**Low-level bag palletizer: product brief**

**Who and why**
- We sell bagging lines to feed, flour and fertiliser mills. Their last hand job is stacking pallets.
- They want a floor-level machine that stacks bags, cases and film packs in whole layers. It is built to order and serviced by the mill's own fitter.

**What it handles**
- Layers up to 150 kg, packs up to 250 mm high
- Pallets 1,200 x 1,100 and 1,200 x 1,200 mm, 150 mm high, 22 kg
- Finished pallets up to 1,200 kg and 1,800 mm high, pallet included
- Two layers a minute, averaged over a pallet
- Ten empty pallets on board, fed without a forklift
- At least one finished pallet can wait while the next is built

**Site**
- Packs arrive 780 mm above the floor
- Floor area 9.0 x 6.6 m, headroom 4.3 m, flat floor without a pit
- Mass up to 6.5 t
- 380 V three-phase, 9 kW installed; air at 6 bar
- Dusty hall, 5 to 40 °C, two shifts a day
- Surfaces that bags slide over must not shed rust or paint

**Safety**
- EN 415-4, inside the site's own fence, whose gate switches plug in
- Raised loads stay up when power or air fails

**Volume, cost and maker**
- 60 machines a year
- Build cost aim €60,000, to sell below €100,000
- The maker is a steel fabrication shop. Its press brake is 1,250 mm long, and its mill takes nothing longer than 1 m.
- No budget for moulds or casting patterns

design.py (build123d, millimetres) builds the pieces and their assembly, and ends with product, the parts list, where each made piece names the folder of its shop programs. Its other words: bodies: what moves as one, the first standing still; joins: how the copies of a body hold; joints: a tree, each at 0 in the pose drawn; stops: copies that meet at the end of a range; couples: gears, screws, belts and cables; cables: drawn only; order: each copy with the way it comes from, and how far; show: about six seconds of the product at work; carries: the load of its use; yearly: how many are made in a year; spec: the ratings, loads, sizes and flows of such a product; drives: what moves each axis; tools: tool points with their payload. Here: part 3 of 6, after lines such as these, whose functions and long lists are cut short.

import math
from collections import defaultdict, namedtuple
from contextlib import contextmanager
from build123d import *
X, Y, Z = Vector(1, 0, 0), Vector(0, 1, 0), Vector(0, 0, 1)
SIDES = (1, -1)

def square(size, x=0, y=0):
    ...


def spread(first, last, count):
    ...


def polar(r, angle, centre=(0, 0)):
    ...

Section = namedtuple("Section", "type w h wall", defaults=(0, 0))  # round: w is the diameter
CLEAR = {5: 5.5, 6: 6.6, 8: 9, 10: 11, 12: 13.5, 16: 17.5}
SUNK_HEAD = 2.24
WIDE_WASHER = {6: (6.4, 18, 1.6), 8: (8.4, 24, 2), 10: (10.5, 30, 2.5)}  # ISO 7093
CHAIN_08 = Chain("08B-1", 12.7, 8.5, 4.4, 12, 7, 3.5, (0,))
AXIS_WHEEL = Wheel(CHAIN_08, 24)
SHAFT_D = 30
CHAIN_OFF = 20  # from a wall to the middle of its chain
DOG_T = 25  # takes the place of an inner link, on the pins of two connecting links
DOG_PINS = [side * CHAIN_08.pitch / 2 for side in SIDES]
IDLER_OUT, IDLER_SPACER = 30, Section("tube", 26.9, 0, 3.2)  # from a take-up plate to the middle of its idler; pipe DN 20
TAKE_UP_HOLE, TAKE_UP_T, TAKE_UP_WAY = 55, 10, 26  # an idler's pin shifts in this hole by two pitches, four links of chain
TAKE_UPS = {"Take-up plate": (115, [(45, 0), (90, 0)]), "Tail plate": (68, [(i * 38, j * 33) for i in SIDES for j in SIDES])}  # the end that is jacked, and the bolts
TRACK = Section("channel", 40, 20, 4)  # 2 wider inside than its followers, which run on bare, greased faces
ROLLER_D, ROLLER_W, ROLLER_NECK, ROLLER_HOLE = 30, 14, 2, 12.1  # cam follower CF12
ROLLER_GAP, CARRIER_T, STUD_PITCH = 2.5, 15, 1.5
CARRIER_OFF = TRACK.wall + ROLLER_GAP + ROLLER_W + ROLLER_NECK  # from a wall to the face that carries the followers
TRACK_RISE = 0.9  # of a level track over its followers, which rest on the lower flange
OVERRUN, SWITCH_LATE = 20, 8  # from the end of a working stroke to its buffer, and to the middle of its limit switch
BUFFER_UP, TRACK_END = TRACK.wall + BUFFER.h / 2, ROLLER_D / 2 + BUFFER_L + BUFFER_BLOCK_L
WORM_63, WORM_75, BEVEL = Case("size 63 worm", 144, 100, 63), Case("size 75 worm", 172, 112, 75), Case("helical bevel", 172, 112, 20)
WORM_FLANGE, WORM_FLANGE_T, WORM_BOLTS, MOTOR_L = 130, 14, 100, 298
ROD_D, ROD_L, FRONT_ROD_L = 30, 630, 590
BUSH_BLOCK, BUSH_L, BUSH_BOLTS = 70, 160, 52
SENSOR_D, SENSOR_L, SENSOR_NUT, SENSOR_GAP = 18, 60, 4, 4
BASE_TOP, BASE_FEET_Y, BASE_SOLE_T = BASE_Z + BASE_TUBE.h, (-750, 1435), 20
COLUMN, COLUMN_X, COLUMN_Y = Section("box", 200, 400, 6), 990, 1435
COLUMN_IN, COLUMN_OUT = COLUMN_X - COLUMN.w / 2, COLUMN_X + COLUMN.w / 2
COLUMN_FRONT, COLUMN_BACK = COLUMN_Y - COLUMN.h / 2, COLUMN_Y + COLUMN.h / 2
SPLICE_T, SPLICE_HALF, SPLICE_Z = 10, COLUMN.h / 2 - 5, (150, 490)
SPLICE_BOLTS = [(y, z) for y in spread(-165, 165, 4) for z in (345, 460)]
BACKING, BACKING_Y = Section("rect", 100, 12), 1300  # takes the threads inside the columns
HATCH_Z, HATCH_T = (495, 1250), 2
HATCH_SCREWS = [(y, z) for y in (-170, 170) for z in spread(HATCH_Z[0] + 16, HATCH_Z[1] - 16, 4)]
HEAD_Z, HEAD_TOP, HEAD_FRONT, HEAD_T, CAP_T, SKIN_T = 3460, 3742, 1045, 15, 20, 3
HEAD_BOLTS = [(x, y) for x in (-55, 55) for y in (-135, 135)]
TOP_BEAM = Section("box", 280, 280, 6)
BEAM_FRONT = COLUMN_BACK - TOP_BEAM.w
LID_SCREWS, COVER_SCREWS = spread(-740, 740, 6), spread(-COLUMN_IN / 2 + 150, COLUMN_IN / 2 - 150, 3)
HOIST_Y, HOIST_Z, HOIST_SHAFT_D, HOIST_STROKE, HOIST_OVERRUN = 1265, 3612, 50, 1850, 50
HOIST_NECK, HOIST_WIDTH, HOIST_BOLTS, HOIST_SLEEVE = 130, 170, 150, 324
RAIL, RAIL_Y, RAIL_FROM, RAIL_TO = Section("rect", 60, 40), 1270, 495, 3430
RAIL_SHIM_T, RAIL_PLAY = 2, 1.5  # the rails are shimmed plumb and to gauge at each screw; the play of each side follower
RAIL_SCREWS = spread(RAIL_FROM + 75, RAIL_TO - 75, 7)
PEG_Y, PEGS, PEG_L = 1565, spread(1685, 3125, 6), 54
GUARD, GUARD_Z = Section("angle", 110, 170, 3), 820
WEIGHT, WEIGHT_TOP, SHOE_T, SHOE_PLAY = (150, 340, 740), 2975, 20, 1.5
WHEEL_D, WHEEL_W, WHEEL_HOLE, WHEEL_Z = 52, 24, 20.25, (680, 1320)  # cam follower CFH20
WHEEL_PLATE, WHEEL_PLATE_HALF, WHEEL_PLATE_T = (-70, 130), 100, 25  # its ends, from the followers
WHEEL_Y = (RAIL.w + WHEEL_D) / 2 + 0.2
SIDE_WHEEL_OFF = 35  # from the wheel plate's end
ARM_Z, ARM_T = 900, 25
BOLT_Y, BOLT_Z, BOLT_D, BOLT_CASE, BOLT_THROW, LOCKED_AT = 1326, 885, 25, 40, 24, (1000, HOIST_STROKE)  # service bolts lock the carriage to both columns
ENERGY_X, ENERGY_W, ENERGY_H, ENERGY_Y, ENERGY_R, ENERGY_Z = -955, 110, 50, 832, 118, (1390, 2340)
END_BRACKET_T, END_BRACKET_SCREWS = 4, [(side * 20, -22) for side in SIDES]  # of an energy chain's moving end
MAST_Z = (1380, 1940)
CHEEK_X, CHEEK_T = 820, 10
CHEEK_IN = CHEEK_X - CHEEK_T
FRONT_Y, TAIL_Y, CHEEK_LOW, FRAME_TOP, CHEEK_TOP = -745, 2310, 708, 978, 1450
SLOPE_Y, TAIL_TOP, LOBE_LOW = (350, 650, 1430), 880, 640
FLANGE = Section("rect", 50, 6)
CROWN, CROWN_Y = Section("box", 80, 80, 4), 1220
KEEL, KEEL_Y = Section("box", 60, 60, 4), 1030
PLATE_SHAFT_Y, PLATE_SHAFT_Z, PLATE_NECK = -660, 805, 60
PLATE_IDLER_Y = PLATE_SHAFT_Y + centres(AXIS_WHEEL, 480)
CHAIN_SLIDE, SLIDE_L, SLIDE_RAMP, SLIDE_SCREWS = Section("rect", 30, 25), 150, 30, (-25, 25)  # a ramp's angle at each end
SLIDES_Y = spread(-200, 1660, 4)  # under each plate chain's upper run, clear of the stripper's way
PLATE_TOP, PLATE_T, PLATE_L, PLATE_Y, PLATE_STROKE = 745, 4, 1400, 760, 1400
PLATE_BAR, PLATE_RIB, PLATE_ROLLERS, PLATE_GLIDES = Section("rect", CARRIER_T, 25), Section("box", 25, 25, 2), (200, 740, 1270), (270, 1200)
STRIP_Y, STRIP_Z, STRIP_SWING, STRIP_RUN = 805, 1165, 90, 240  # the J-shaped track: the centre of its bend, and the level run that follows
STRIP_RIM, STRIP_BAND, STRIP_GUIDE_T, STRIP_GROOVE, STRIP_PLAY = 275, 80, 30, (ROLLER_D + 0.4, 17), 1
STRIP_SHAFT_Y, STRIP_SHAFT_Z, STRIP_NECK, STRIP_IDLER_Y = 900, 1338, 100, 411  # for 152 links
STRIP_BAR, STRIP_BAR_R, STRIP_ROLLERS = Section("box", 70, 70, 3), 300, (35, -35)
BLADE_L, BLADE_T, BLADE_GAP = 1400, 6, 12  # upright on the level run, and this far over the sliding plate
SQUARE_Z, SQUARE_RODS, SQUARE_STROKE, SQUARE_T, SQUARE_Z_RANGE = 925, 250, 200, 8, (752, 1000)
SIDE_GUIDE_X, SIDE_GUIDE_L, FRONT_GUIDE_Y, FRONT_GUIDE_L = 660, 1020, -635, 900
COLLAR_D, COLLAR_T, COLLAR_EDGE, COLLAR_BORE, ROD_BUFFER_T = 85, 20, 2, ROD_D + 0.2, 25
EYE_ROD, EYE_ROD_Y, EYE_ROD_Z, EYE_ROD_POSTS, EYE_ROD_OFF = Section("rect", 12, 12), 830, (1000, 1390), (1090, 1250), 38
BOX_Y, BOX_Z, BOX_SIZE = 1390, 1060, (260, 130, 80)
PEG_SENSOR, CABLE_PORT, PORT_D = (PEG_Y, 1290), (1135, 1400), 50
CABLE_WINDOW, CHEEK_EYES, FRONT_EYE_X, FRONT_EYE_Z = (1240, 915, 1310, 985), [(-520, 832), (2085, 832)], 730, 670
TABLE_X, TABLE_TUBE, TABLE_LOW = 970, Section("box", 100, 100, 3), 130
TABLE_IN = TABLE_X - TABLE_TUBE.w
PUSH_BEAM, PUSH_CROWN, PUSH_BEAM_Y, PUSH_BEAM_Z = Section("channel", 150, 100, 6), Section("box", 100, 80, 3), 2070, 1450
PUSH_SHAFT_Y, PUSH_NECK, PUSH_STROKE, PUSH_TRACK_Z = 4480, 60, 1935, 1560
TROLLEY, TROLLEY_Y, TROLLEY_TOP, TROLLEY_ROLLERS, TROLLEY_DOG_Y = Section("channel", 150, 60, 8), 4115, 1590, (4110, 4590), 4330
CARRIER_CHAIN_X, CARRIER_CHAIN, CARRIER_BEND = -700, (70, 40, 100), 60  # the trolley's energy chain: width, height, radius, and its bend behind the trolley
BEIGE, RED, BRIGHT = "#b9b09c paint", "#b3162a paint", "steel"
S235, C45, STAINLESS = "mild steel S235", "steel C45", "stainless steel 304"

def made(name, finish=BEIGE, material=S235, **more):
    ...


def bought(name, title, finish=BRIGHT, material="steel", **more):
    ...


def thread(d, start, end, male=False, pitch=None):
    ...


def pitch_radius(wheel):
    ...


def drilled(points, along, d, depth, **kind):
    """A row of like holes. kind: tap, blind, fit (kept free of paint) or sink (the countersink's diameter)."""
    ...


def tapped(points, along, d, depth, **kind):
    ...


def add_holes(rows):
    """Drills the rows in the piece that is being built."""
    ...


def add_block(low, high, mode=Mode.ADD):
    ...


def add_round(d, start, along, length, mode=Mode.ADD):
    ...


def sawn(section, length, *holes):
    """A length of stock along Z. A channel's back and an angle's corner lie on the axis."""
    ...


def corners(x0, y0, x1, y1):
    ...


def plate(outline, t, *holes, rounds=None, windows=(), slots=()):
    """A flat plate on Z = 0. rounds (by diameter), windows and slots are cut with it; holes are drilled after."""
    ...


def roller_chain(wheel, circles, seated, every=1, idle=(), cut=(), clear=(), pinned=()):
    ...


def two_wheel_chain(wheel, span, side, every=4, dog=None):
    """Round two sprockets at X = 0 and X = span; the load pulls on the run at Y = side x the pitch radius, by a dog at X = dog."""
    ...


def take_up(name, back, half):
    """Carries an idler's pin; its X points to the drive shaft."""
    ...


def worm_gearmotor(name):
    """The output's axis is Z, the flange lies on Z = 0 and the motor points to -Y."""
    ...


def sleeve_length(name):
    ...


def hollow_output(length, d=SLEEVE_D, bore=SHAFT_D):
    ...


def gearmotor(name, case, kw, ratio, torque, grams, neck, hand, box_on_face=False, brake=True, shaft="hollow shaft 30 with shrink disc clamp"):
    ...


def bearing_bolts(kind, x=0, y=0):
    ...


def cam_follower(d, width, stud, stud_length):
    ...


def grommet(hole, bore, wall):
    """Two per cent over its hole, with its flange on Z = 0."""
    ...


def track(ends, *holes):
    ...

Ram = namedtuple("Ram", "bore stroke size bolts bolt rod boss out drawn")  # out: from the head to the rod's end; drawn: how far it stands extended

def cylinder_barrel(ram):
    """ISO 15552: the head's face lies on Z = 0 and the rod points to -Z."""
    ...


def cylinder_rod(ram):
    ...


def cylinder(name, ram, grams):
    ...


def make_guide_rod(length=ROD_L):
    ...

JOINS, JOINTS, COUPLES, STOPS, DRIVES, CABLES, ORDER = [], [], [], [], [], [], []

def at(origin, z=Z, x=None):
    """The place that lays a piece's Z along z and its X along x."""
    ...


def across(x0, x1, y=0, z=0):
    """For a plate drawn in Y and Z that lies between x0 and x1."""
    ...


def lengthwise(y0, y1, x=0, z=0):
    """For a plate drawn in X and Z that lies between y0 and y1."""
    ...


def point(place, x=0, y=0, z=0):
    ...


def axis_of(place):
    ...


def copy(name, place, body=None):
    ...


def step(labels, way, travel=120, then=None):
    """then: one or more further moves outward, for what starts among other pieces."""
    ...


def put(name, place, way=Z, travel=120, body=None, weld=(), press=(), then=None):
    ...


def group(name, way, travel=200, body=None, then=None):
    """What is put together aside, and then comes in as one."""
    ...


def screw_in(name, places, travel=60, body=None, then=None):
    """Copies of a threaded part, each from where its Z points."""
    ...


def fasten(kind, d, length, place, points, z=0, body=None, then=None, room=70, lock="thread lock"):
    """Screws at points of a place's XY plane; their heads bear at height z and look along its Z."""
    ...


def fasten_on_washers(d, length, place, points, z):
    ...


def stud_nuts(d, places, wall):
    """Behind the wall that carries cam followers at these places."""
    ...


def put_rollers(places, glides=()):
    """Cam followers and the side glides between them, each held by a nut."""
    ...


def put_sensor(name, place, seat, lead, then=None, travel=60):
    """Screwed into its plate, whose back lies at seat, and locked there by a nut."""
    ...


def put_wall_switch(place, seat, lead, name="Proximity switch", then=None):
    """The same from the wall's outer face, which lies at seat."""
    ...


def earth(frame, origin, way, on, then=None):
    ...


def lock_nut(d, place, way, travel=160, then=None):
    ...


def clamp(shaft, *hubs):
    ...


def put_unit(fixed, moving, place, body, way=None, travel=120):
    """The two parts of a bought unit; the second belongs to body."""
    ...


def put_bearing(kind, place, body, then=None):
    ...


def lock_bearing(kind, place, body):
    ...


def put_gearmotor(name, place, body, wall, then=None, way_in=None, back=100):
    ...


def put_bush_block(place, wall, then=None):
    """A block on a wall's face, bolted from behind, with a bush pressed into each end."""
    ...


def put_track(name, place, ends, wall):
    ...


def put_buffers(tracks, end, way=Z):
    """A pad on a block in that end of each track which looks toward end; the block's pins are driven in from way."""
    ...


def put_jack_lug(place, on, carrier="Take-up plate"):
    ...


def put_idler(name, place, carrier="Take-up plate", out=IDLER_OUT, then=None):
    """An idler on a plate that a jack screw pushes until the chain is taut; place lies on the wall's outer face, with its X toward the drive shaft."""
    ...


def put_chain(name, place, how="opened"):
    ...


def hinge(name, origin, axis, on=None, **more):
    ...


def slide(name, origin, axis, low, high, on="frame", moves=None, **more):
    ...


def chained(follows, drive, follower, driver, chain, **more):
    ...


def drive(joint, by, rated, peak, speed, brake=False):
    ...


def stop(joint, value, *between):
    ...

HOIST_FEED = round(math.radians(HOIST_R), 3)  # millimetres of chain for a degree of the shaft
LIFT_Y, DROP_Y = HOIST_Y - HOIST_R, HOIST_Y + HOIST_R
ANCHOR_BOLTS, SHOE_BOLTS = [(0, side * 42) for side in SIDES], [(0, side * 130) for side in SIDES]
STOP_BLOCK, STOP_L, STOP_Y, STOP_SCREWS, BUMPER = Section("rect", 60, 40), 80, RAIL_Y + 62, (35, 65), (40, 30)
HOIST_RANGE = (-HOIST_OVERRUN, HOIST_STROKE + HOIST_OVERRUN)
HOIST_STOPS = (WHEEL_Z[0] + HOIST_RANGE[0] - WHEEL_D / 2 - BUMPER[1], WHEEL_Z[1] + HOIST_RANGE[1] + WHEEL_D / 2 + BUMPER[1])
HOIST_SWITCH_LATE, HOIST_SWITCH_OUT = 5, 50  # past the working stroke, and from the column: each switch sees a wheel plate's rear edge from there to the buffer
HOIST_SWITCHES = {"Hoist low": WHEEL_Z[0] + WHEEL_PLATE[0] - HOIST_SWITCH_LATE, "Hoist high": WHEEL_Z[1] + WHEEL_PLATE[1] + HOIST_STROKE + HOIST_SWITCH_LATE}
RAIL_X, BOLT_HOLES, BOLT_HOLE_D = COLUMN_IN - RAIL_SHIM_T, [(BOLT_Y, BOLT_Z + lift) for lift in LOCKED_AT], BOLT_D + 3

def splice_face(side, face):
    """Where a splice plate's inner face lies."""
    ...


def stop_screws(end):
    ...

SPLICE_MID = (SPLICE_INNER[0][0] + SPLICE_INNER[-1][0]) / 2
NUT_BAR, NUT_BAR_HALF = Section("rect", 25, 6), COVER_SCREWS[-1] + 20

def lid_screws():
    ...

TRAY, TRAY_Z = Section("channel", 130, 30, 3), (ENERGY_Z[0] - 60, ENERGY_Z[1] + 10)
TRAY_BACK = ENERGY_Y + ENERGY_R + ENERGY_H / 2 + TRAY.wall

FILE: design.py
def build_column(side):
    name, x, inner = "near" if side > 0 else "far", side * COLUMN_X, side * COLUMN_IN
    weight = f"{name} counterweight"
    with group(f"{name} column", Z, 300):
        tube = put(f"{name.title()} column", Pos(x, COLUMN_Y, BASE_TOP))
        put("Rail backing", at((inner + side * (COLUMN.wall + BACKING.h / 2), BACKING_Y, RAIL_FROM), Z, Y), Z, HEAD_Z, weld=[tube])
        for face, y in square(2 * SPLICE_MID):
            wall = x + math.copysign(COLUMN.w / 2 - COLUMN.wall, face)
            put("Splice backing", across(wall, wall - math.copysign(BACKING.h, face), COLUMN_Y + y), -Z, 300, weld=[tube])
        put("Column cap", Pos(x, COLUMN_Y, HEAD_Z - CAP_T), weld=[tube])
        corner = (side * (COLUMN_OUT - 10), COLUMN_FRONT - GUARD.h, GUARD_Z if side < 0 else HEAD_Z - 2)
        guard = put("Chain guard", at(corner, -side * Z, -side * X), -Y, weld=[tube])
        if side < 0:
            struts = [put("Tray strut", at((ENERGY_X - 40, TRAY_BACK, z), Y), -Y, weld=[guard]) for z in (TRAY_Z[0] + 200, TRAY_Z[1] - 100)]
            put("Energy chain tray", at((ENERGY_X, TRAY_BACK, TRAY_Z[0]), Z, -X), -Y, weld=struts)
            step([copy("Layer peg", at((inner, PEG_Y, z), X)) for z in PEGS], X)
            fasten("Cap screw", 6, 60, across(inner, 0), [(PEG_Y, z) for z in PEGS], PEG_L)
        else:
            for lead, z in HOIST_SWITCHES.items():
                switch = at((inner - HOIST_SWITCH_OUT, RAIL_Y + WHEEL_PLATE_HALF + SENSOR_GAP + 20, z), -Y, -Z)
                put("Short sensor bracket", switch * Pos(0, 0, -8), -X, weld=[tube])
                put_sensor("Proximity switch", switch * Pos(0, 0, 20), -28, lead)
        step([copy("Rail shim", across(inner, side * RAIL_X, RAIL_Y, z)) for z in RAIL_SCREWS], -side * X)
        put("Hoist rail", at((side * (RAIL_X - RAIL.h / 2), RAIL_Y, RAIL_FROM), Z, side * Y), -side * X)
        fasten("Sunk screw", 12, 60, at((side * RAIL_X, RAIL_Y, 0), -side * X, Z), [(z, 0) for z in RAIL_SCREWS], RAIL.h)
        buffer = build_hoist_stop(side, 0)
        with group(weight, -Z, HEAD_Z, weight):
            put("Counterweight", across(x - WEIGHT[0] / 2, x + WEIGHT[0] / 2, COLUMN_Y, WEIGHT_TOP - WEIGHT[2]))
            anchor = screw_in("Chain anchor", [Pos(x, DROP_Y, WEIGHT_TOP)])[0]
            for z, way in ((WEIGHT_TOP, Z), (WEIGHT_TOP - WEIGHT[2], -Z)):
                put("Counterweight shoe", Pos(x, COLUMN_Y, z - SHOE_T * (way == -Z)), way)
                fasten_on_washers(10, 40, at((x, COLUMN_Y, z), way), SHOE_BOLTS, SHOE_T)
    put("Splice shim", across(side * COLUMN_OUT, splice_face(side, side), COLUMN_Y), Y, COLUMN.h)
    for face in SIDES:
        fasten("Bolt", 12, 30, at((splice_face(side, face), COLUMN_Y, 0), face * X), [(y, face * z) for y, z in SPLICE_BOLTS], SPLICE_T)
    slide(weight, (x, COLUMN_Y, WEIGHT_TOP), Z, -HOIST_RANGE[1], -HOIST_RANGE[0])
    return anchor, buffer


made("Short sensor bracket")
def make_short_sensor_bracket():
    return plate([(-20, -16), (20, -16), (45, HOIST_SWITCH_OUT), (-45, HOIST_SWITCH_OUT)], 8, tapped([(0, 0, 0)], Z, SENSOR_D, 8))


def build_hoist_stop(side, end):
    away = Z if end else -Z
    block = at((side * (COLUMN_IN - STOP_BLOCK.h / 2), STOP_Y, HOIST_STOPS[end]), away, (-side * X).cross(away))
    with group(f"hoist stop {side} {end}", away, 20, then=-side * X * 200):
        put("Hoist stop", block)
        buffer = screw_in("Hoist buffer", [block * Pos(0, 1) * Rot(180, 0, 0)])[0]
    fasten("Sunk screw", 12, 60, at((side * COLUMN_IN, 0, 0), -side * X), [(y, -side * z) for y, z in stop_screws(end)], STOP_BLOCK.h)
    return buffer


def build_head(anchors, weight_anchors):
    with group("head", Z, 200):
        beam = put("Top beam", at((-COLUMN_IN, COLUMN_BACK - TOP_BEAM.w / 2, HEAD_TOP - TOP_BEAM.h / 2), X))
        for side in SIDES:
            inner = put("Head inner wall", across(side * COLUMN_IN, side * (COLUMN_IN + HEAD_T), HOIST_Y, HOIST_Z), side * X, weld=[beam])
            floor = put("Head floor", Pos(side * COLUMN_X, COLUMN_Y, HEAD_Z), -Z, weld=[inner])
            outer = put("Head motor wall" if side > 0 else "Head end wall", across(side * COLUMN_OUT, side * (COLUMN_OUT - HEAD_T), HOIST_Y, HOIST_Z), weld=[floor])
            for y, way in ((HEAD_FRONT, -Y), (COLUMN_BACK - 5, Y)):
                put("Head face", lengthwise(y, y + 5, side * COLUMN_X), way, weld=[inner, outer])
        motor = at((COLUMN_OUT, HOIST_Y, HOIST_Z), X)
        by = [copy("Hoist motor", motor), copy("Hoist motor output", motor, "hoist shaft")]
        step(by, X)
        fasten("Bolt", 12, 30, motor * Rot(180, 0, 0), square(HOIST_BOLTS), HEAD_T)
    seats = [at((side * COLUMN_IN, HOIST_Y, HOIST_Z), -side * X, -side * Y) for side in SIDES]
    for side, seat in zip(SIDES, seats):
        fasten("Bolt", 16, 35, Pos(side * COLUMN_X, COLUMN_Y, HEAD_Z + HEAD_T), HEAD_BOLTS)
        put_bearing("UCF210", seat * Rot(0, 0, 90 * side), "hoist shaft", -Y * 400)
    places = [at((side * COLUMN_X, HOIST_Y, HOIST_Z), X, Z) for side in SIDES]
    wheels = [put("Hoist sprocket", place, Z, 300, "hoist shaft") for place in places]
    shaft = put("Hoist shaft", at((-COLUMN_X - 60, HOIST_Y, HOIST_Z), X, Z), X, 2500, "hoist shaft")
    clamp(shaft, by[1], *wheels)
    for side, seat in zip(SIDES, seats):
        lock_bearing("UCF210", seat * Rot(0, 0, 90 * side), "hoist shaft")
    hinge("hoist shaft", (0, HOIST_Y, HOIST_Z), X)
    for k, side in enumerate(SIDES):
        chain = put_chain("Hoist chain", across(side * COLUMN_X, side * COLUMN_X, HOIST_Y, HOIST_Z))
        chained("hoist shaft", "hoist", wheels[k], anchors[k], chain, ratio=-1 / HOIST_FEED)
        chained(("near", "far")[k] + " counterweight", "hoist shaft", weight_anchors[k], wheels[k], chain, ratio=HOIST_FEED)
    drive("hoist", by, 4900, 9800, 420, brake=True)
    for side in SIDES:
        with group(f"shaft cover {side}", -Y, 400):
            cover = put("Shaft cover", at((side * COLUMN_IN / 2 - COLUMN_IN / 2 + 1, 0, 0), X))
            put("Cover nut bar", at((side * COLUMN_IN / 2 - NUT_BAR_HALF, HEAD_FRONT + 25, HEAD_TOP - SKIN_T - NUT_BAR.h / 2), X), Y, 400, weld=[cover])
    fasten("Bolt", 6, 10, at((0, BEAM_FRONT + 30, HEAD_TOP - TOP_BEAM.h), -Z), [(side * COLUMN_IN / 2 + x, 0) for side in SIDES for x in COVER_SCREWS], SKIN_T)
    put("Head lid", Pos(0, 0, HEAD_TOP))
    for length, points in zip((12, 10), lid_screws()):
        fasten("Bolt", 6, length, Pos(0, 0, HEAD_TOP + SKIN_T), points)


def build_portal():
    weight_anchors, buffers = zip(*[build_column(side) for side in SIDES])
    with group("carriage", Z, HEAD_Z, "carriage"):
        anchors, wheels = build_carriage()
    slide("hoist", (0, RAIL_Y, WHEEL_Z[0]), Z, *HOIST_RANGE, moves="carriage")
    for side, buffer in zip(SIDES, buffers):
        stop("hoist", HOIST_RANGE[0], buffer, wheels[side][0])
    stop("hoist", HOIST_RANGE[1], build_hoist_stop(1, 1), wheels[1][1])
    build_head(anchors, weight_anchors)
    for side in SIDES:
        put("Column hatch", across(side * COLUMN_OUT, side * (COLUMN_OUT + HATCH_T), COLUMN_Y), side * X)
        fasten("Bolt", 6, 8, at((side * COLUMN_OUT, COLUMN_Y, 0), side * X), [(y, side * z) for y, z in HATCH_SCREWS], HATCH_T)
    put("Energy chain", across(ENERGY_X, ENERGY_X, ENERGY_Y, ENERGY_Z[1]), Z, 1000)
    fasten("Bolt", 6, 10, at((ENERGY_X, TRAY_BACK, ENERGY_Z[0] + 25), Y), [(x, 0) for x, _ in END_BRACKET_SCREWS])


# ====================================== Carriage =======================================

AXIS_R = pitch_radius(AXIS_WHEEL)
AXIS_TURN = round(math.degrees(1 / AXIS_R), 4)  # degrees of the shaft for a millimetre of chain
CHAIN_X, CARRIER_X = CHEEK_IN - CHAIN_OFF, CHEEK_IN - CARRIER_OFF
PLATE_TRACK_Z = PLATE_TOP - PLATE_T - PLATE_BAR.h / 2
SLIDE_Z = PLATE_SHAFT_Z + AXIS_R - (CHAIN_08.height + CHAIN_SLIDE.h) / 2
STRIP_MID, STRIP_CHAIN_R = STRIP_RIM - STRIP_BAND / 2, STRIP_RIM + CHAIN_08.height / 2
STRIP_IDLER = (STRIP_IDLER_Y, STRIP_Z - STRIP_CHAIN_R + AXIS_R)
STRIP_LEVEL = math.sqrt(STRIP_MID ** 2 - STRIP_ROLLERS[0] ** 2)  # from the bend's centre down to the groove's level run
STRIP_LEAD = math.degrees(math.asin(STRIP_ROLLERS[0] / STRIP_MID))  # of a follower, ahead of the bar
STRIP_TOP, STRIP_END = STRIP_LEAD + 5, STRIP_ROLLERS[1] - STRIP_RUN  # the groove's ends: an angle, and a place along the level run
STRIP_SCREW_R = STRIP_RIM - STRIP_BAND + 11
STRIP_SCREWS = [polar(STRIP_SCREW_R, a) for a in spread(0, -STRIP_SWING, 3)] + [(-k * STRIP_RUN / 2, -STRIP_SCREW_R) for k in (1, 2)]
STRIP_CARRIER_X, STRIP_PLATE = CHEEK_IN - STRIP_GUIDE_T - STRIP_PLAY, (STRIP_BAR_R + 47, 42)  # an end plate's reach, and its half width there
STRIP_SWITCH_R = STRIP_PLATE[0] - 12
STRIP_SWITCHES = {"Stripper home": (STRIP_Y + STRIP_SWITCH_R, STRIP_Z + STRIP_PLATE[1] - 6),
                  "Stripper end": (STRIP_Y - STRIP_RUN + OVERRUN - SWITCH_LATE - STRIP_PLATE[1], STRIP_Z - STRIP_SWITCH_R)}
SQUARE_RAM = Ram(50, SQUARE_STROKE, 65, 46.5, 8, 20, 40, CHEEK_X - SIDE_GUIDE_X - SQUARE_T, 0)
FRONT_RAM = SQUARE_RAM._replace(out=FRONT_GUIDE_Y - SQUARE_T - FRONT_Y)
PLATE_DOG_Y, PLATE_RANGE = PLATE_Y + PLATE_L - 100, (-PLATE_STROKE - OVERRUN, OVERRUN)
PLATE_ENDS = (PLATE_Y + PLATE_ROLLERS[0] + PLATE_RANGE[0], PLATE_Y + PLATE_ROLLERS[-1] + PLATE_RANGE[1])
PLATE_SWITCHES = {lead: (y + way * (ROLLER_D / 2 + SWITCH_LATE - OVERRUN), PLATE_TRACK_Z + TRACK_RISE)
                  for lead, y, way in zip(("Plate out", "Plate home"), PLATE_ENDS, (-1, 1))}  # they see the end followers through the track's web
KEEL_Z, ENERGY_ARM_Y = LOBE_LOW + KEEL.h / 2 + 4, ENERGY_Y - ENERGY_R - ENERGY_H / 2 - END_BRACKET_T - 0.5


def guide_holes(centre):
    """For a squaring guide's cylinder and bush blocks, by diameter."""
    rods = [(centre + side * SQUARE_RODS, SQUARE_Z) for side in SIDES]
    return {SQUARE_RAM.boss + 1: [(centre, SQUARE_Z)], ROD_D + 4: rods, CLEAR[8]: square(SQUARE_RAM.bolts, centre, SQUARE_Z) + [p for rod in rods for p in square(BUSH_BOLTS, *rod)]}


def strip_guide_screws():
    return [(STRIP_Y + y, STRIP_Z + z) for y, z in STRIP_SCREWS]


def chain_slide_screws():
    return [(y + along, SLIDE_Z) for y in SLIDES_Y for along in SLIDE_SCREWS]


def take_up_bolts(carrier, y, z, way):
    return [(y + way * along, z + up) for along, up in TAKE_UPS[carrier][1]]


def cheek(motor, bearing, *holes, windows=()):
    outline = [(FRONT_Y + CHEEK_T, CHEEK_LOW), (KEEL_Y - 120, CHEEK_LOW), (KEEL_Y - 80, LOBE_LOW), (SLOPE_Y[2] - 30, LOBE_LOW), (SLOPE_Y[2], CHEEK_LOW), (TAIL_Y, CHEEK_LOW),
               (TAIL_Y, TAIL_TOP), (SLOPE_Y[2], CHEEK_TOP), (SLOPE_Y[1], CHEEK_TOP), (SLOPE_Y[0], FRAME_TOP), (FRONT_Y + CHEEK_T, FRAME_TOP)]
    rounds = guide_holes(0)
    rounds[ROD_D + 4] += [motor, bearing]
    rounds[PORT_D] = [CABLE_PORT]
    rounds[CLEAR[10]] = square(WORM_BOLTS, *motor)
    rounds[TAKE_UP_HOLE] = [(PLATE_IDLER_Y, PLATE_SHAFT_Z), STRIP_IDLER]
    rounds[44] = [(RAIL_Y + side * WHEEL_Y, z) for side in SIDES for z in WHEEL_Z]  # room for the followers' nuts and a socket
    rounds[BOLT_CASE + 0.5] = [(BOLT_Y, BOLT_Z)]
    take_ups = take_up_bolts("Tail plate", PLATE_IDLER_Y, PLATE_SHAFT_Z, -1) + take_up_bolts("Take-up plate", *STRIP_IDLER, 1)
    return plate(outline, CHEEK_T, tapped(bearing_bolts("UCF206", *bearing), Z, 10, CHEEK_T), tapped(strip_guide_screws() + chain_slide_screws(), Z, 6, CHEEK_T),
                 tapped(take_ups, Z, 8, CHEEK_T), *holes, rounds=rounds, windows=windows)


made("Near cheek", RED)
def make_near_cheek():
    return cheek((STRIP_SHAFT_Y, STRIP_SHAFT_Z), (PLATE_SHAFT_Y, PLATE_SHAFT_Z), drilled(CHEEK_EYES, Z, CLEAR[8], CHEEK_T))


BOX_SCREWS = [(BOX_Y + side * (BOX_SIZE[0] / 2 + 12), BOX_Z) for side in SIDES]
made("Far cheek", RED)
def make_far_cheek():
    screws, sensors = BOX_SCREWS + [(EYE_ROD_Y, z) for z in EYE_ROD_POSTS], [PEG_SENSOR, *CHEEK_EYES, *PLATE_SWITCHES.values(), *STRIP_SWITCHES.values()]
    return cheek((PLATE_SHAFT_Y, PLATE_SHAFT_Z), (STRIP_SHAFT_Y, STRIP_SHAFT_Z), tapped(screws, Z, 6, CHEEK_T), tapped(sensors, Z, SENSOR_D, CHEEK_T), windows=[CABLE_WINDOW])


made("Sensor rod", "zinc steel")
def make_sensor_rod():
    """For a clip-on sensor that is set to the height of the user's packs."""
    return sawn(EYE_ROD, EYE_ROD_Z[1] - EYE_ROD_Z[0], drilled([(EYE_ROD.w / 2, 0, z - EYE_ROD_Z[0]) for z in EYE_ROD_POSTS], -X, CLEAR[6], EYE_ROD.w))


made("Sensor rod post", "zinc steel")
def make_sensor_rod_post():
    return sawn(Section("tube", 14, 0, 3.5), EYE_ROD_OFF)


LOCK_BOLT, BOLT_NOSE, BOLT_COLLAR = "weld-on locking bolt 25, throw 24, with a spring detent at both ends", 64, (31, 6)
bought("Lock bolt case", LOCK_BOLT, RED)
def make_lock_bolt_case():
    """Its flange lies on the cheek, at Z = 0."""
    with BuildPart() as case:
        add_round(BOLT_CASE, (0, 0, -CHEEK_T), Z, CHEEK_T + BOLT_NOSE)
        add_round(BOLT_CASE + 12, (0, 0, 0), Z, 5)
        add_round(BOLT_D + 0.1, (0, 0, -CHEEK_T), Z, CHEEK_T + BOLT_NOSE, Mode.SUBTRACT)
        add_round(BOLT_COLLAR[0] + 0.2, (0, 0, 0), Z, BOLT_THROW + BOLT_COLLAR[1], Mode.SUBTRACT)
    return case.part


bought("Lock bolt", LOCK_BOLT, "zinc steel")
def make_lock_bolt():
    tail = CHEEK_T + BOLT_THROW + 2
    with BuildPart() as bolt:
        add_round(BOLT_D, (0, 0, -tail), Z, tail + BOLT_NOSE)
        chamfer(bolt.edges().group_by(Axis.Z)[-1], 2)
        add_round(BOLT_COLLAR[0], (0, 0, 0), Z, BOLT_COLLAR[1])
        add_round(BOLT_CASE - 2, (0, 0, -tail), -Z, 20)
        fillet(bolt.edges().group_by(Axis.Z)[0], 6)
    return bolt.part


bought("Reflector", "round reflector 28 with M8 stud", "#d8d8d4 plastic", "acrylic", threads=[thread(8, (0, 0, 0), (0, 0, -20), True)])
def make_reflector():
    with BuildPart() as reflector:
        add_round(28, (0, 0, 0), Z, 8)
        add_round(8, (0, 0, 0), -Z, 20)
    return reflector.part


bought("Port grommet", "rubber cable grommet 50", "black rubber", "rubber")
def make_port_grommet():
    return grommet(PORT_D, PORT_D - 6, CHEEK_T)


made("Tail plate", RED)
def make_tail_plate():
    return take_up("Tail plate", 65, 48)


STRAP_SCREWS = [(0, 70), (0, 105)]
made("Eye strap", "zinc steel")

def make_eye_strap():
    return plate([(-16, -16), (16, -16), (16, 16), (13, 30), (13, 120), (-13, 120), (-13, 30), (-16, 16)], 5, tapped([(0, 0)], Z, SENSOR_D, 5), rounds={CLEAR[6]: STRAP_SCREWS})


made("Front wall", RED)
def make_front_wall():
    straps = [(side * FRONT_EYE_X, FRONT_EYE_Z + z) for side in SIDES for _, z in STRAP_SCREWS]
    return plate(corners(-CHEEK_X, CHEEK_LOW, CHEEK_X, FRAME_TOP), CHEEK_T, tapped(straps, Z, 6, CHEEK_T), rounds=guide_holes(0))


made("Front flange", RED)
def make_front_flange():
    return sawn(FLANGE, 2 * CHEEK_IN)


made("Side flange", RED)
def make_side_flange():
    return sawn(FLANGE, SLOPE_Y[0] - FRONT_Y - CHEEK_T - FLANGE.w)


SLOPE = Vector(0, SLOPE_Y[1] - SLOPE_Y[0], CHEEK_TOP - FRAME_TOP)
made("Slope flange", RED)
def make_slope_flange():
    return sawn(FLANGE, round(SLOPE.length) - 10)


made("Top flange", RED)
def make_top_flange():
    return sawn(FLANGE, CROWN_Y - CROWN.w / 2 - SLOPE_Y[1])


made("Crown tube", RED)
def make_crown_tube():
    return sawn(CROWN, 2 * CHEEK_IN)


made("Keel tube", RED)
def make_keel_tube():
    return sawn(KEEL, 2 * CHEEK_IN, tapped([(-KEEL.w / 2, FRONT_EYE_Z - KEEL_Z, CHEEK_IN + side * FRONT_EYE_X) for side in SIDES], X, 8, KEEL.wall))


made("Wheel plate", RED)
def make_wheel_plate():
    return plate(corners(-WHEEL_PLATE_HALF, WHEEL_PLATE[0], WHEEL_PLATE_HALF, WHEEL_PLATE[1]), WHEEL_PLATE_T, drilled([(side * WHEEL_Y, 0, 0) for side in SIDES], Z, WHEEL_HOLE, WHEEL_PLATE_T, fit=True))


CHEEK_RIB, RIB_Z = Section("rect", WHEEL_PLATE_T, 20), (WHEEL_Z[0] + WHEEL_PLATE[1], WHEEL_Z[1] + WHEEL_PLATE[0])  # takes the chain arm's moment
made("Cheek rib", RED)
def make_cheek_rib():
    return sawn(CHEEK_RIB, RIB_Z[1] - RIB_Z[0])


made("Wheel lug", RED)
def make_wheel_lug():
    return plate(corners(-20, -SIDE_WHEEL_OFF, 20, 25), WHEEL_PLATE_T, drilled([(0, 0, 0)], Z, WHEEL_HOLE, WHEEL_PLATE_T, fit=True))


bought("Hoist roller", "sealed needle cam follower CFH20, 52 x 24, eccentric to set the play", threads=[thread(20, (0, 0, -19.5), (0, 0, -40.5), True, STUD_PITCH)])
def make_hoist_roller():
    return cam_follower(WHEEL_D, WHEEL_W, 20, 40.5)


ARM_HALF = 62
made("Chain arm", RED)
def make_chain_arm():
    reach = COLUMN_X - CHEEK_X
    return plate(corners(0, -ARM_HALF, reach + 65, ARM_HALF), ARM_T, tapped([(reach, y) for _, y in ANCHOR_BOLTS], Z, 12, ARM_T), windows=[(reach - 38, -22, reach + 38, 22)])


made("Energy chain arm", RED)
def make_energy_chain_arm():
    outline = [(-CHEEK_X, CHEEK_TOP - 160), (-CHEEK_X, CHEEK_TOP), (ENERGY_X - 65, CHEEK_TOP), (ENERGY_X - 65, CHEEK_TOP - 80)]
    return plate(outline, 8, tapped([(ENERGY_X + x, ENERGY_Z[0] + z) for x, z in END_BRACKET_SCREWS], Z, 6, 8))


made("Cable mast", "#9a9c9e paint")
def make_cable_mast():
    return sawn(Section("box", 25, 25, 2), MAST_Z[1] - MAST_Z[0])


made("Mast bar", "#9a9c9e paint")
def make_mast_bar():
    return sawn(Section("box", 35, 35, 2), 250)


made("Plate track", RED)
def make_plate_track():
    return track(PLATE_ENDS, drilled([(0, 0, y - PLATE_ENDS[0] + TRACK_END) for y, _ in PLATE_SWITCHES.values()], Y, SENSOR_D + 2, TRACK.wall))


made("Sliding plate", "stainless", STAINLESS)
def make_sliding_plate():
    return plate(corners(-CARRIER_X + 8, 0, CARRIER_X - 8, PLATE_L), PLATE_T)


made("Plate side bar", "stainless", STAINLESS)
def make_plate_side_bar():
    rollers, glides = ([(PLATE_BAR.w / 2, 0, y) for y in places] for places in (PLATE_ROLLERS, PLATE_GLIDES))
    return sawn(PLATE_BAR, PLATE_L, drilled(rollers, -X, ROLLER_HOLE, PLATE_BAR.w), tapped(glides, -X, 12, PLATE_BAR.w))


made("Plate rib", "stainless", STAINLESS)
def make_plate_rib():
    return sawn(PLATE_RIB, 2 * (CARRIER_X - PLATE_BAR.w))


def chain_dog(reach, foot=0, arm=10):
    """Drawn across its chain, whose middle is the origin: it reaches over the chain, and its tooth joins the chain's two ends."""
    tooth, top, tip = CHAIN_08.tooth / 2, CHAIN_08.height / 2 + 1.5, 0.5 - CHAIN_08.height / 2
    heel = [(-reach, -foot), (-18, -foot), (-18, top)] if foot else [(-reach, top)]
    return plate([*heel, (-tooth, top), (-tooth, tip), (tooth, tip), (tooth, top + arm), (-reach, top + arm)], DOG_T,
                 drilled([(tooth, 0, DOG_T / 2 + z) for z in DOG_PINS], -X, CHAIN_08.pin + 0.1, CHAIN_08.tooth, fit=True))


made("Plate dog", "stainless", STAINLESS)
def make_plate_dog():
    return chain_dog(50, PLATE_SHAFT_Z - AXIS_R - PLATE_TOP)


bought("Plate chain", "roller chain 08B-1 with two connecting links", "#2c2c2e steel")
def make_plate_chain():
    return two_wheel_chain(AXIS_WHEEL, PLATE_IDLER_Y - PLATE_SHAFT_Y, -1, dog=PLATE_DOG_Y - PLATE_SHAFT_Y)


made("Chain slide", "#1b1d1f plastic", "acetal (POM)")
def make_chain_slide():
    """Along Z, with its top toward +Y and its countersinks toward +X."""
    with BuildPart() as pad:
        with BuildSketch(Plane.ZY):
            Trapezoid(SLIDE_L, CHAIN_SLIDE.h, SLIDE_RAMP)
        extrude(amount=CHAIN_SLIDE.w / 2, both=True)
        add_holes(holes := [drilled([(CHAIN_SLIDE.w / 2, 0, z) for z in SLIDE_SCREWS], -X, CLEAR[6], CHAIN_SLIDE.w, sink=SUNK_HEAD * 6)])
    pad.part.holes = holes
    return pad.part


def cross_shaft(name, outside, beyond=44):
    """From the end of the gearmotor's sleeve, through both walls, to beyond the bearing."""
    return sawn(Section("round", SHAFT_D), sleeve_length(name) + 2 * outside + beyond)


made("Plate shaft", BRIGHT, C45)
def make_plate_shaft():
    return cross_shaft("Plate", CHEEK_X)


gearmotor("Plate", WORM_63, 0.75, 20, 80, 19000, PLATE_NECK, 1)
def make_plate_motor():
    return worm_gearmotor("Plate")


def make_plate_motor_output():
    return hollow_output(sleeve_length("Plate"))


made("Stripper shaft", BRIGHT, C45)
def make_stripper_shaft():
    return cross_shaft("Stripper", CHEEK_X)


gearmotor("Stripper", WORM_63, 0.75, 20, 80, 20000, STRIP_NECK, -1)
def make_stripper_motor():
    return worm_gearmotor("Stripper")


def make_stripper_motor_output():
    return hollow_output(sleeve_length("Stripper"))


def strip_band(hand, width, past, depth):
    """The J about the centre of its bend; its arc runs on past the bottom by an angle, and its level run lies at depth."""
    with BuildSketch() as band:
        SlotArc(CenterArc((0, 0), STRIP_MID, 90 - hand * (90 - STRIP_TOP), -hand * (STRIP_TOP + STRIP_SWING + past), mode=Mode.PRIVATE), width)
        start = STRIP_ROLLERS[0] if past else 0
        with Locations((hand * (start + STRIP_END) / 2, -depth)):
            SlotCenterToCenter(start - STRIP_END, width)
    return band.sketch


made("Near stripper guide", "#1b1d1f plastic", "acetal (POM)")
made("Far stripper guide", "#1b1d1f plastic", "acetal (POM)")
def make_stripper_guide(which):
    """The chain runs on the rim, the bar's cam followers in the groove."""
    hand = 1 if which == "Far" else -1
    outline, groove = strip_band(hand, STRIP_BAND, 0, STRIP_MID), strip_band(hand, STRIP_GROOVE[0], STRIP_LEAD, STRIP_LEVEL)
    with BuildPart() as guide:
        extrude(outline, amount=STRIP_GUIDE_T, dir=Z)
        extrude(Pos(0, 0, STRIP_GUIDE_T) * groove, amount=STRIP_GROOVE[1], dir=-Z, mode=Mode.SUBTRACT)
        add_holes(holes := [drilled([(hand * x, y, STRIP_GUIDE_T) for x, y in STRIP_SCREWS], -Z, CLEAR[6], STRIP_GUIDE_T, sink=SUNK_HEAD * 6)])
    guide.part.holes, guide.part.outline, guide.part.groove = holes, outline, groove
    return guide.part


made("Stripper end plate", RED)
def make_stripper_end_plate():
    (reach, half), wide = STRIP_PLATE, STRIP_ROLLERS[0] + 22
    outline = [(STRIP_MID - 20, -wide), (STRIP_MID + 25, -wide), (reach, -half), (reach, half), (STRIP_MID + 25, wide), (STRIP_MID - 20, wide)]
    return plate(outline, CARRIER_T, drilled([(STRIP_LEVEL, t) for t in STRIP_ROLLERS], Z, ROLLER_HOLE, CARRIER_T, fit=True))


made("Stripper blade", "stainless", STAINLESS)
def make_stripper_blade():
    return plate(corners(-BLADE_L / 2, STRIP_BAR_R - STRIP_BAR.w / 2, BLADE_L / 2, STRIP_Z - PLATE_TOP - BLADE_GAP), BLADE_T)


made("Stripper bar", RED)
def make_stripper_bar():
    return sawn(STRIP_BAR, 2 * (STRIP_CARRIER_X - CARRIER_T))


made("Stripper dog", RED)
def make_stripper_dog():
    return chain_dog(CHAIN_X - STRIP_CARRIER_X)


bought("Stripper chain", "roller chain 08B-1 with two connecting links", "#2c2c2e steel")
def make_stripper_chain():
    nose, shaft = STRIP_BAND / 2 + CHAIN_08.height / 2, (STRIP_SHAFT_Y - STRIP_Y, STRIP_SHAFT_Z - STRIP_Z)
    idler = (STRIP_IDLER[0] - STRIP_Y, STRIP_IDLER[1] - STRIP_Z)
    circles = [(*shaft, AXIS_R), (*idler, AXIS_R), (0, 0, STRIP_CHAIN_R), (*polar(STRIP_MID, STRIP_TOP), nose)]
    return roller_chain(AXIS_WHEEL, circles, [polar(AXIS_R, 90, shaft), polar(AXIS_R, 180, idler)], 2, pinned=[(STRIP_CHAIN_R, z) for z in DOG_PINS])


def guide_plate(length):
    seats = [(x, SQUARE_Z, SQUARE_T) for x in (-SQUARE_RODS, 0, SQUARE_RODS)]
    return plate(corners(-length / 2, SQUARE_Z_RANGE[0], length / 2, SQUARE_Z_RANGE[1]), SQUARE_T, drilled(seats, -Z, CLEAR[8], SQUARE_T, sink=SUNK_HEAD * 8))


made("Side squaring plate", "stainless", STAINLESS)
def make_side_squaring_plate():
    return guide_plate(SIDE_GUIDE_L)


made("Front squaring plate", "stainless", STAINLESS)
def make_front_squaring_plate():
    return guide_plate(FRONT_GUIDE_L)


cylinder("Side", SQUARE_RAM, 2200)
def make_side_cylinder():
    return cylinder_barrel(SQUARE_RAM)


def make_side_piston_rod():
    return cylinder_rod(SQUARE_RAM)


cylinder("Front", FRONT_RAM, 2200)
def make_front_cylinder():
    return cylinder_barrel(FRONT_RAM)


def make_front_piston_rod():
    return cylinder_rod(FRONT_RAM)


made("Front guide rod", "chrome", "hardened shaft steel")
def make_front_guide_rod():
    return make_guide_rod(FRONT_ROD_L)


made("Stop collar", "zinc steel", C45)
def make_stop_collar():
    """Set along its rod to the layer's size, and clamped by a bolt."""
    r, edge, bore = COLLAR_D / 2, COLLAR_EDGE, COLLAR_BORE / 2
    with BuildPart() as collar:
        with BuildSketch(Plane.XZ):
            Polygon((bore, 0), (r - edge, 0), (r, edge), (r, COLLAR_T - edge), (r - edge, COLLAR_T), (bore, COLLAR_T), align=None)
        revolve(axis=Axis.Z)
        add_holes(holes := [tapped([(0, r, COLLAR_T / 2)], -Y, 8, r - bore + 1)])
    collar.part.holes = holes
    return collar.part


bought("Rod buffer", "polyurethane buffer ring 31 x 70 x 25", "#c9962a plastic", "TPU")
def make_rod_buffer():
    return sawn(Section("tube", 70, 0, (70 - ROD_D - 1) / 2), ROD_BUFFER_T)


bought("Terminal box", "terminal box IP65 260 x 130 x 80 with field bus module and 5/2 valves, 24 V", "#c9cbd0 plastic", "PC", grams=1800)
def make_terminal_box():
    length, height, depth = BOX_SIZE
    with BuildPart() as box:
        with BuildSketch():
            RectangleRounded(length, height, 8)
        extrude(amount=depth)
        add_block((-length / 2 - 24, -15, 0), (length / 2 + 24, 15, 4))
        add_holes([drilled([(y - BOX_Y, 0, 0) for y, _ in BOX_SCREWS], Z, CLEAR[6], 4)])
    return box.part


def plate_take_up(side):
    return at((side * CHEEK_X, PLATE_IDLER_Y, PLATE_SHAFT_Z), side * X, -Y)


def strip_take_up(side):
    return at((side * CHEEK_X, *STRIP_IDLER), side * X, Y)


def build_carriage_frame():
    cheeks, tracks, anchors = {}, [], []
    front = put("Front wall", lengthwise(FRONT_Y, FRONT_Y + CHEEK_T))
    for side, name in zip(SIDES, ("Near cheek", "Far cheek")):
        cheeks[side] = put(name, across(side * CHEEK_IN, side * CHEEK_X), side * X, weld=[front])
    put("Crown tube", at((-CHEEK_IN, CROWN_Y, CHEEK_TOP - CROWN.h / 2), X), weld=cheeks.values())
    put("Keel tube", at((-CHEEK_IN, KEEL_Y, KEEL_Z), X), -Z, weld=cheeks.values())
    put("Front flange", at((-CHEEK_IN, FRONT_Y + CHEEK_T + FLANGE.w / 2, FRAME_TOP - FLANGE.h / 2), X), weld=[front])
    slope = SLOPE.normalized()
    for side, own in cheeks.items():
        x, face = side * (CHEEK_IN - FLANGE.w / 2), side * CHEEK_X
        put("Side flange", at((x, FRONT_Y + CHEEK_T + FLANGE.w, FRAME_TOP - FLANGE.h / 2), Y), weld=[own])
        put("Top flange", at((x, SLOPE_Y[1], CHEEK_TOP - FLANGE.h / 2), Y), weld=[own])
        put("Slope flange", at(Vector(x, SLOPE_Y[0], FRAME_TOP) + slope * 5 + slope.cross(X) * FLANGE.h / 2, slope, X), -side * X, weld=[own])
        tracks.append(put_track("Plate track", at((side * CHEEK_IN, PLATE_ENDS[side < 0] - side * TRACK_END, PLATE_TRACK_Z + TRACK_RISE), side * Y, -Z), PLATE_ENDS, own))
        put_jack_lug(plate_take_up(side), own, "Tail plate")
        put_jack_lug(strip_take_up(side), own)
        stiffened = [own, put("Chain arm", Pos(face, LIFT_Y, ARM_Z) * Rot(0, 0, 90 - 90 * side), side * X, weld=[own])]
        for z, way in zip(WHEEL_Z, (-Z, Z)):
            carrier = put("Wheel plate", across(face, face + side * WHEEL_PLATE_T, RAIL_Y, z), side * X, weld=[own])
            put("Wheel lug", side_wheel(side, z, way) * Pos(0, 0, -WHEEL_PLATE_T), way, weld=[carrier])
            stiffened.append(carrier)
        put("Cheek rib", Pos(face + side * CHEEK_RIB.w / 2, LIFT_Y + ARM_HALF + CHEEK_RIB.h / 2, RIB_Z[0]), side * X, 300, weld=stiffened)
    earth("Carriage", (-CHEEK_X, SLOPE_Y[1] + 100, CHEEK_TOP - 350), -X, cheeks[-1])
    arm = put("Energy chain arm", lengthwise(ENERGY_ARM_Y - 8, ENERGY_ARM_Y), -X, weld=[cheeks[-1]])
    mast = put("Cable mast", Pos(ENERGY_X - 50, ENERGY_ARM_Y - 20.5, MAST_Z[0]), -Y, weld=[arm])
    put("Mast bar", at((ENERGY_X - 80, ENERGY_ARM_Y - 90, MAST_Z[1]), Y), -X, weld=[mast])
    bracket = at((ENERGY_X, ENERGY_ARM_Y, ENERGY_Z[0]), Y, -X)
    put("Energy chain bracket", bracket, Y)
    fasten("Sunk screw", 6, 12, bracket, END_BRACKET_SCREWS, END_BRACKET_T)
    for side in SIDES:
        put("Port grommet", at((side * CHEEK_X, *CABLE_PORT), side * X), side * X, press=[cheeks[side]])
        anchors.append(put("Anchor block", Pos(side * COLUMN_X, LIFT_Y, ARM_Z), -Z, 450))
        fasten("Bolt", 12, 40, at((side * COLUMN_X, LIFT_Y, ARM_Z), -Z), ANCHOR_BOLTS, 20, then=-Z * 300)
    return cheeks, anchors, tracks


def build_hoist_rollers():
    wheels = {}
    for side in SIDES:
        seats = [at((side * (CHEEK_X + WHEEL_PLATE_T), RAIL_Y + dy, z), side * X) for dy in (WHEEL_Y, -WHEEL_Y) for z in WHEEL_Z]
        wheels[side] = screw_in("Hoist roller", seats)
        stud_nuts(20, seats, WHEEL_PLATE_T)
        seats = [side_wheel(side, z, way) for z, way in zip(WHEEL_Z, (-Z, Z))]
        screw_in("Hoist roller", seats)
        stud_nuts(20, seats, WHEEL_PLATE_T)
    return wheels


def side_wheel(side, z, way):
    """A follower that runs on the rail's inner face, above or below a wheel plate."""
    centre = Vector(side * (RAIL_X - RAIL.h - WHEEL_D / 2 - RAIL_PLAY), RAIL_Y + WHEEL_W / 2 + ROLLER_NECK, z + WHEEL_PLATE[way == Z]) + way * SIDE_WHEEL_OFF
    return at(centre, -Y, way.cross(-Y))


def build_cross_drive(name, motor, wall_t, half, chain_x, pad=0, inside=False, then=None):
    """A gearmotor on one wall, a bearing on the other and a shaft with two sprockets, which are clamped when both sides stand level; motor lies on the wall's outer face."""
    body, out = name.lower() + " shaft", axis_of(motor)
    centre = motor.position - out * (half + wall_t)
    by = put_gearmotor(name, motor, body, wall_t, then)
    seat = at(centre - out * (half - pad), out, Y) if inside else at(centre - out * (half + wall_t + pad), -out, Y)
    put_bearing("UCF206", seat, body, Y * 1000 if inside else None)
    wheels = [put("Axis sprocket", at(centre + X * side * chain_x, -side * X), -side * X, 60, body) for side in SIDES]
    clamp(put(name + " shaft", at(point(motor, z=sleeve_length(name)), -out), out, 2 * half + 400, body), by[1], *wheels)
    lock_bearing("UCF206", seat, body)
    hinge(body, centre, X)
    return by, wheels


def build_sliding_plate(tracks):
    fronts = put_buffers(tracks, -Y)
    with group("sliding plate", Y, 1500, "sliding plate"):
        bars = [put("Plate side bar", at((side * (CARRIER_X - PLATE_BAR.w / 2), PLATE_Y, PLATE_TRACK_Z), Y, side * X)) for side in SIDES]
        ribs = [put("Plate rib", at((PLATE_BAR.w - CARRIER_X, PLATE_Y + y, PLATE_TRACK_Z), X), weld=bars) for y in spread(40, PLATE_L - 70, 5)]
        sheet = put("Sliding plate", Pos(0, PLATE_Y, PLATE_TOP - PLATE_T), weld=bars + ribs)
        dogs = [put("Plate dog", at((side * CHAIN_X, PLATE_DOG_Y + side * DOG_T / 2, PLATE_SHAFT_Z - AXIS_R), -side * Y, side * X), weld=[sheet]) for side in SIDES]
        rollers = [put_rollers(*([at((side * CARRIER_X, PLATE_Y + y, PLATE_TRACK_Z), side * X) for y in places] for places in (PLATE_ROLLERS, PLATE_GLIDES))) for side in SIDES]
    slide("sliding plate", (0, PLATE_Y, PLATE_TRACK_Z), Y, *PLATE_RANGE, "carriage")
    stop("sliding plate", PLATE_RANGE[0], fronts[0], rollers[0][0])
    stop("sliding plate", PLATE_RANGE[1], put_buffers(tracks, Y)[0], rollers[0][-1])
    for side in SIDES:
        step([copy("Chain slide", at((side * (CHEEK_IN - CHAIN_SLIDE.w / 2), y, SLIDE_Z), side * Y, -side * X)) for y in SLIDES_Y], -side * X)
        fasten("Sunk screw", 6, 40, at((side * CHEEK_IN, 0, 0), -side * X), [(y, -side * z) for y, z in chain_slide_screws()], CHAIN_SLIDE.w)
    by, wheels = build_cross_drive("Plate", at((-CHEEK_X, PLATE_SHAFT_Y, PLATE_SHAFT_Z), -X, Y), CHEEK_T, CHEEK_IN, CHAIN_X)
    for side, name, wheel, dog in zip(SIDES, ("near plate idler", "far plate idler"), wheels, dogs):
        idler = put_idler(name, plate_take_up(side), "Tail plate")
        chain = put_chain("Plate chain", across(side * CHAIN_X, side * CHAIN_X, PLATE_SHAFT_Y, PLATE_SHAFT_Z))
        chained("plate shaft", "sliding plate", wheel, dog, chain, ratio=AXIS_TURN)
        chained(name, "plate shaft", idler, wheel, chain, ratio=1)
    drive("sliding plate", by, 1640, 3280, 355, brake=True)


def build_stripper():
    def radial(x, z=X):
        return at((x, STRIP_Y, STRIP_Z), z, Y)
    with group("stripper with guides", Y, 1700):
        with group("stripper", Z, body="stripper"):
            inner = STRIP_CARRIER_X - CARRIER_T
            bar = put("Stripper bar", radial(-inner) * Pos(STRIP_BAR_R, 0))
            put("Stripper blade", Pos(0, STRIP_Y, STRIP_Z - STRIP_BAR.h / 2 - BLADE_T), -Z, weld=[bar])
            ends = [put("Stripper end plate", radial(side * inner, side * X), side * X, weld=[bar]) for side in SIDES]
            seats = [at((side * CHAIN_X, STRIP_Y + STRIP_CHAIN_R, STRIP_Z - side * DOG_T / 2), side * Z, side * X) for side in SIDES]
            dogs = [put("Stripper dog", seat, side * X, weld=[end]) for side, seat, end in zip(SIDES, seats, ends)]
            for side in SIDES:
                put_rollers([radial(side * STRIP_CARRIER_X, side * X) * Pos(STRIP_LEVEL, t) for t in STRIP_ROLLERS])
        for side, name in zip(SIDES, ("Near stripper guide", "Far stripper guide")):
            put(name, at((side * CHEEK_IN, STRIP_Y, STRIP_Z), -side * X, -side * Y), side * X)
    for side in SIDES:
        fasten("Sunk screw", 6, 40, at((side * CHEEK_IN, 0, 0), -side * X), [(y, -side * z) for y, z in strip_guide_screws()], STRIP_GUIDE_T, then=-Y * 1900 + Z * 500)
    # One motor and its two chains draw the bar along the J: first round the bend, then along the level run
    JOINTS.append({"name": "stripper", "type": "turn-slide", "on": "carriage", "moves": "stripper", "at": [0, STRIP_Y, STRIP_Z], "axis": list(Y), "about": list(X),
                   "range": {"turn": [-STRIP_SWING, 0], "slide": [-STRIP_RUN, 0]}, "after": {"stripper.turn": -STRIP_SWING}})
    by, wheels = build_cross_drive("Stripper", at((CHEEK_X, STRIP_SHAFT_Y, STRIP_SHAFT_Z), X, Y), CHEEK_T, CHEEK_IN, CHAIN_X, then=Z * 400)
    for side, name, wheel, dog in zip(SIDES, ("near stripper idler", "far stripper idler"), wheels, dogs):
        idler = put_idler(name, strip_take_up(side))
        chain = put_chain("Stripper chain", across(side * CHAIN_X, side * CHAIN_X, STRIP_Y, STRIP_Z))
        chained("stripper shaft", "stripper.slide", wheel, dog, chain, ratio=AXIS_TURN)
        chained("stripper shaft", "stripper.turn", wheel, dog, chain, ratio=round(STRIP_CHAIN_R / AXIS_R, 3))
        chained(name, "stripper shaft", idler, wheel, chain, ratio=1)
    drive("stripper.turn", by, 460, 920, 72, brake=True)


COLLAR_WAYS = {}  # of each stop collar, from its rod's end until its buffer meets the bush block


def build_squaring_guide(name, kind, wall, ram, rod_name="Guide rod", rod_l=ROD_L):
    """wall lies on the frame's outer face at the cylinder, looks outward and has its Y up."""
    out, rods = axis_of(wall), [wall * Pos(side * SQUARE_RODS, 0) for side in SIDES]
    for rod in rods:
        put_bush_block(rod, CHEEK_T, Z * 400)
    by = put_unit(kind + " cylinder", kind + " piston rod", wall, name, travel=200)
    fasten("Cap screw", 8, 25, wall * Rot(180, 0, 0), square(ram.bolts), CHEEK_T, then=Z * 400)
    bars = [put(rod_name, rod * Pos(0, 0, -ram.out), out, rod_l, name) for rod in rods]
    face = wall * Pos(0, -SQUARE_Z, -ram.out) * Rot(0, 180, 0)
    put(kind + " squaring plate", face, Z, 300, name)
    fasten("Sunk screw", 8, 25, face, [(x, SQUARE_Z) for x in (-SQUARE_RODS, 0, SQUARE_RODS)], SQUARE_T, name)
    slide(name, wall.position, -out, 0, SQUARE_STROKE, "carriage")
    drive(name, by, 980, 1180, 200)
    for k, (rod, bar) in enumerate(zip(rods, bars), 1):
        body, seat = f"{name} collar {k}", rod * Pos(0, 0, rod_l - ram.out - COLLAR_T)
        with group(body, out, 100, body):
            collar = put("Stop collar", seat)
            JOINS.append([put("Rod buffer", seat * Pos(0, 0, -ROD_BUFFER_T), -out), collar, "glue"])
        bolt = fasten("Bolt", 8, 30, seat * at((0, ROD_D / 2, COLLAR_T / 2), Y), [(0, 0)], 30, body, lock="nylon patch")[0]
        COLLAR_WAYS[body] = rod_l - ram.out - COLLAR_T - ROD_BUFFER_T - BUSH_L
        slide(body, seat.position, out, -COLLAR_WAYS[body], COLLAR_T + ROD_BUFFER_T, name, holds_by=[bolt, bar], comes_out=True)


def build_carriage():
    cheeks, anchors, tracks = build_carriage_frame()
    build_stripper()
    wheels = build_hoist_rollers()
    for side, name in zip(SIDES, ("near lock bolt", "far lock bolt")):
        seat = at((side * CHEEK_X, BOLT_Y, BOLT_Z), side * X)
        unit = put_unit("Lock bolt case", "Lock bolt", seat, name)
        JOINS.append([unit[0], cheeks[side], "weld"])
        slide(name, seat.position, side * X, 0, BOLT_THROW, "carriage", after={"hoist": LOCKED_AT[0]}, holds_by=unit)
    build_sliding_plate(tracks)
    build_squaring_guide("near guide", "Side", at((CHEEK_X, 0, SQUARE_Z), X, Y), SQUARE_RAM)
    build_squaring_guide("far guide", "Side", at((-CHEEK_X, 0, SQUARE_Z), -X, -Y), SQUARE_RAM)
    build_squaring_guide("front guide", "Front", at((0, FRONT_Y, SQUARE_Z), -Y, X), FRONT_RAM, "Front guide rod", FRONT_ROD_L)
    put("Terminal box", across(-CHEEK_IN, 0, BOX_Y, BOX_Z), X)
    fasten("Bolt", 6, 12, across(-CHEEK_IN, 0), BOX_SCREWS, 4, then=Y * 1200, room=110, lock="nylon patch")
    step([copy("Sensor rod post", at((-CHEEK_IN, EYE_ROD_Y, z), X)) for z in EYE_ROD_POSTS], X)
    put("Sensor rod", Pos(EYE_ROD_OFF + EYE_ROD.w / 2 - CHEEK_IN, EYE_ROD_Y, EYE_ROD_Z[0]), X)
    fasten("Cap screw", 6, 60, across(-CHEEK_IN, 0), [(EYE_ROD_Y, z) for z in EYE_ROD_POSTS], EYE_ROD_OFF + EYE_ROD.w)
    put_sensor("Proximity switch", at((-CHEEK_X - 6, *PEG_SENSOR), -X), -6 - CHEEK_T, "Pegs")
    for switches, target in ((PLATE_SWITCHES, CHEEK_IN - TRACK.wall - ROLLER_GAP), (STRIP_SWITCHES, STRIP_CARRIER_X)):
        for lead, place in switches.items():
            put_wall_switch(at((-target - SENSOR_GAP, *place), X), target + SENSOR_GAP - CHEEK_X, lead)
    for lead, (y, z) in zip(("Layer front", "Layer rear"), CHEEK_EYES):
        put_wall_switch(at((40 - CHEEK_X, y, z), X), -40, lead, "Photo eye", Y * 100 + Z * 600)
        put("Reflector", at((CHEEK_IN, y, z), -X), -X, 90, then=Z * 700)
        put("Washer M8", at((CHEEK_X, y, z), X), X, 40)
        lock_nut(8, at((CHEEK_X + WIDE_WASHER[8][2], y, z), X), X, 40)
    for side, lead in zip(SIDES, ("Near overhang", "Far overhang")):  # their beams pass beside the stack, and halt the hoist at a pack that stands out
        screw_in("Reflector", [at((side * FRONT_EYE_X, KEEL_Y - KEEL.w / 2, FRONT_EYE_Z), -Y)], 40, then=-Z * 300)
        strap = at((side * FRONT_EYE_X, FRONT_Y, FRONT_EYE_Z), -Y)
        put("Eye strap", strap, -Y)
        fasten("Bolt", 6, 12, strap, STRAP_SCREWS, 5)
        put_sensor("Photo eye", at((side * FRONT_EYE_X, FRONT_Y + 30, FRONT_EYE_Z), Y), -35, lead, -Z * 300)
    return anchors, wheels


# =============================== Table, pusher and infeed ==============================

PUSH_WALL = TABLE_X - PUSH_BEAM.wall
PUSH_CHAIN_X, TROLLEY_X, PUSH_RANGE = TABLE_X - IDLER_OUT, TABLE_IN - CARRIER_OFF, (-PUSH_STROKE - OVERRUN, OVERRUN)
PUSH_ENDS, TROLLEY_DOG_FOOT = [y + way for y, way in zip(TROLLEY_ROLLERS, PUSH_RANGE)], 3
PUSH_SWITCHES = {"Pusher out": TROLLEY_DOG_Y - PUSH_STROKE - DOG_T / 2 - SWITCH_LATE, "Pusher home": TROLLEY_DOG_Y + DOG_T / 2 + SWITCH_LATE}  # under the far dog
PUSH_SWITCH_X, PUSH_SWITCH_Z = -TABLE_IN - 20, PUSH_BEAM_Z + AXIS_R - TROLLEY_DOG_FOOT - SENSOR_GAP
CLOSER_T, CARRIER_RUN, CARRIER_TRAY, CARRIER_STRUT = 5, 1020, Section("channel", 90, 25, 3), Section("box", 40, 40, 3)
CLOSER_Z, CARRIER_END_Y = TROLLEY_TOP - TROLLEY.h - CLOSER_T, TROLLEY_Y - END_BRACKET_SCREWS[0][1]
CARRIER_Y, CARRIER_Z = CARRIER_END_Y + CARRIER_BEND, CLOSER_Z - END_BRACKET_T - 0.5 - CARRIER_CHAIN[1] / 2 - CARRIER_CHAIN[2]  # the middle of its bend
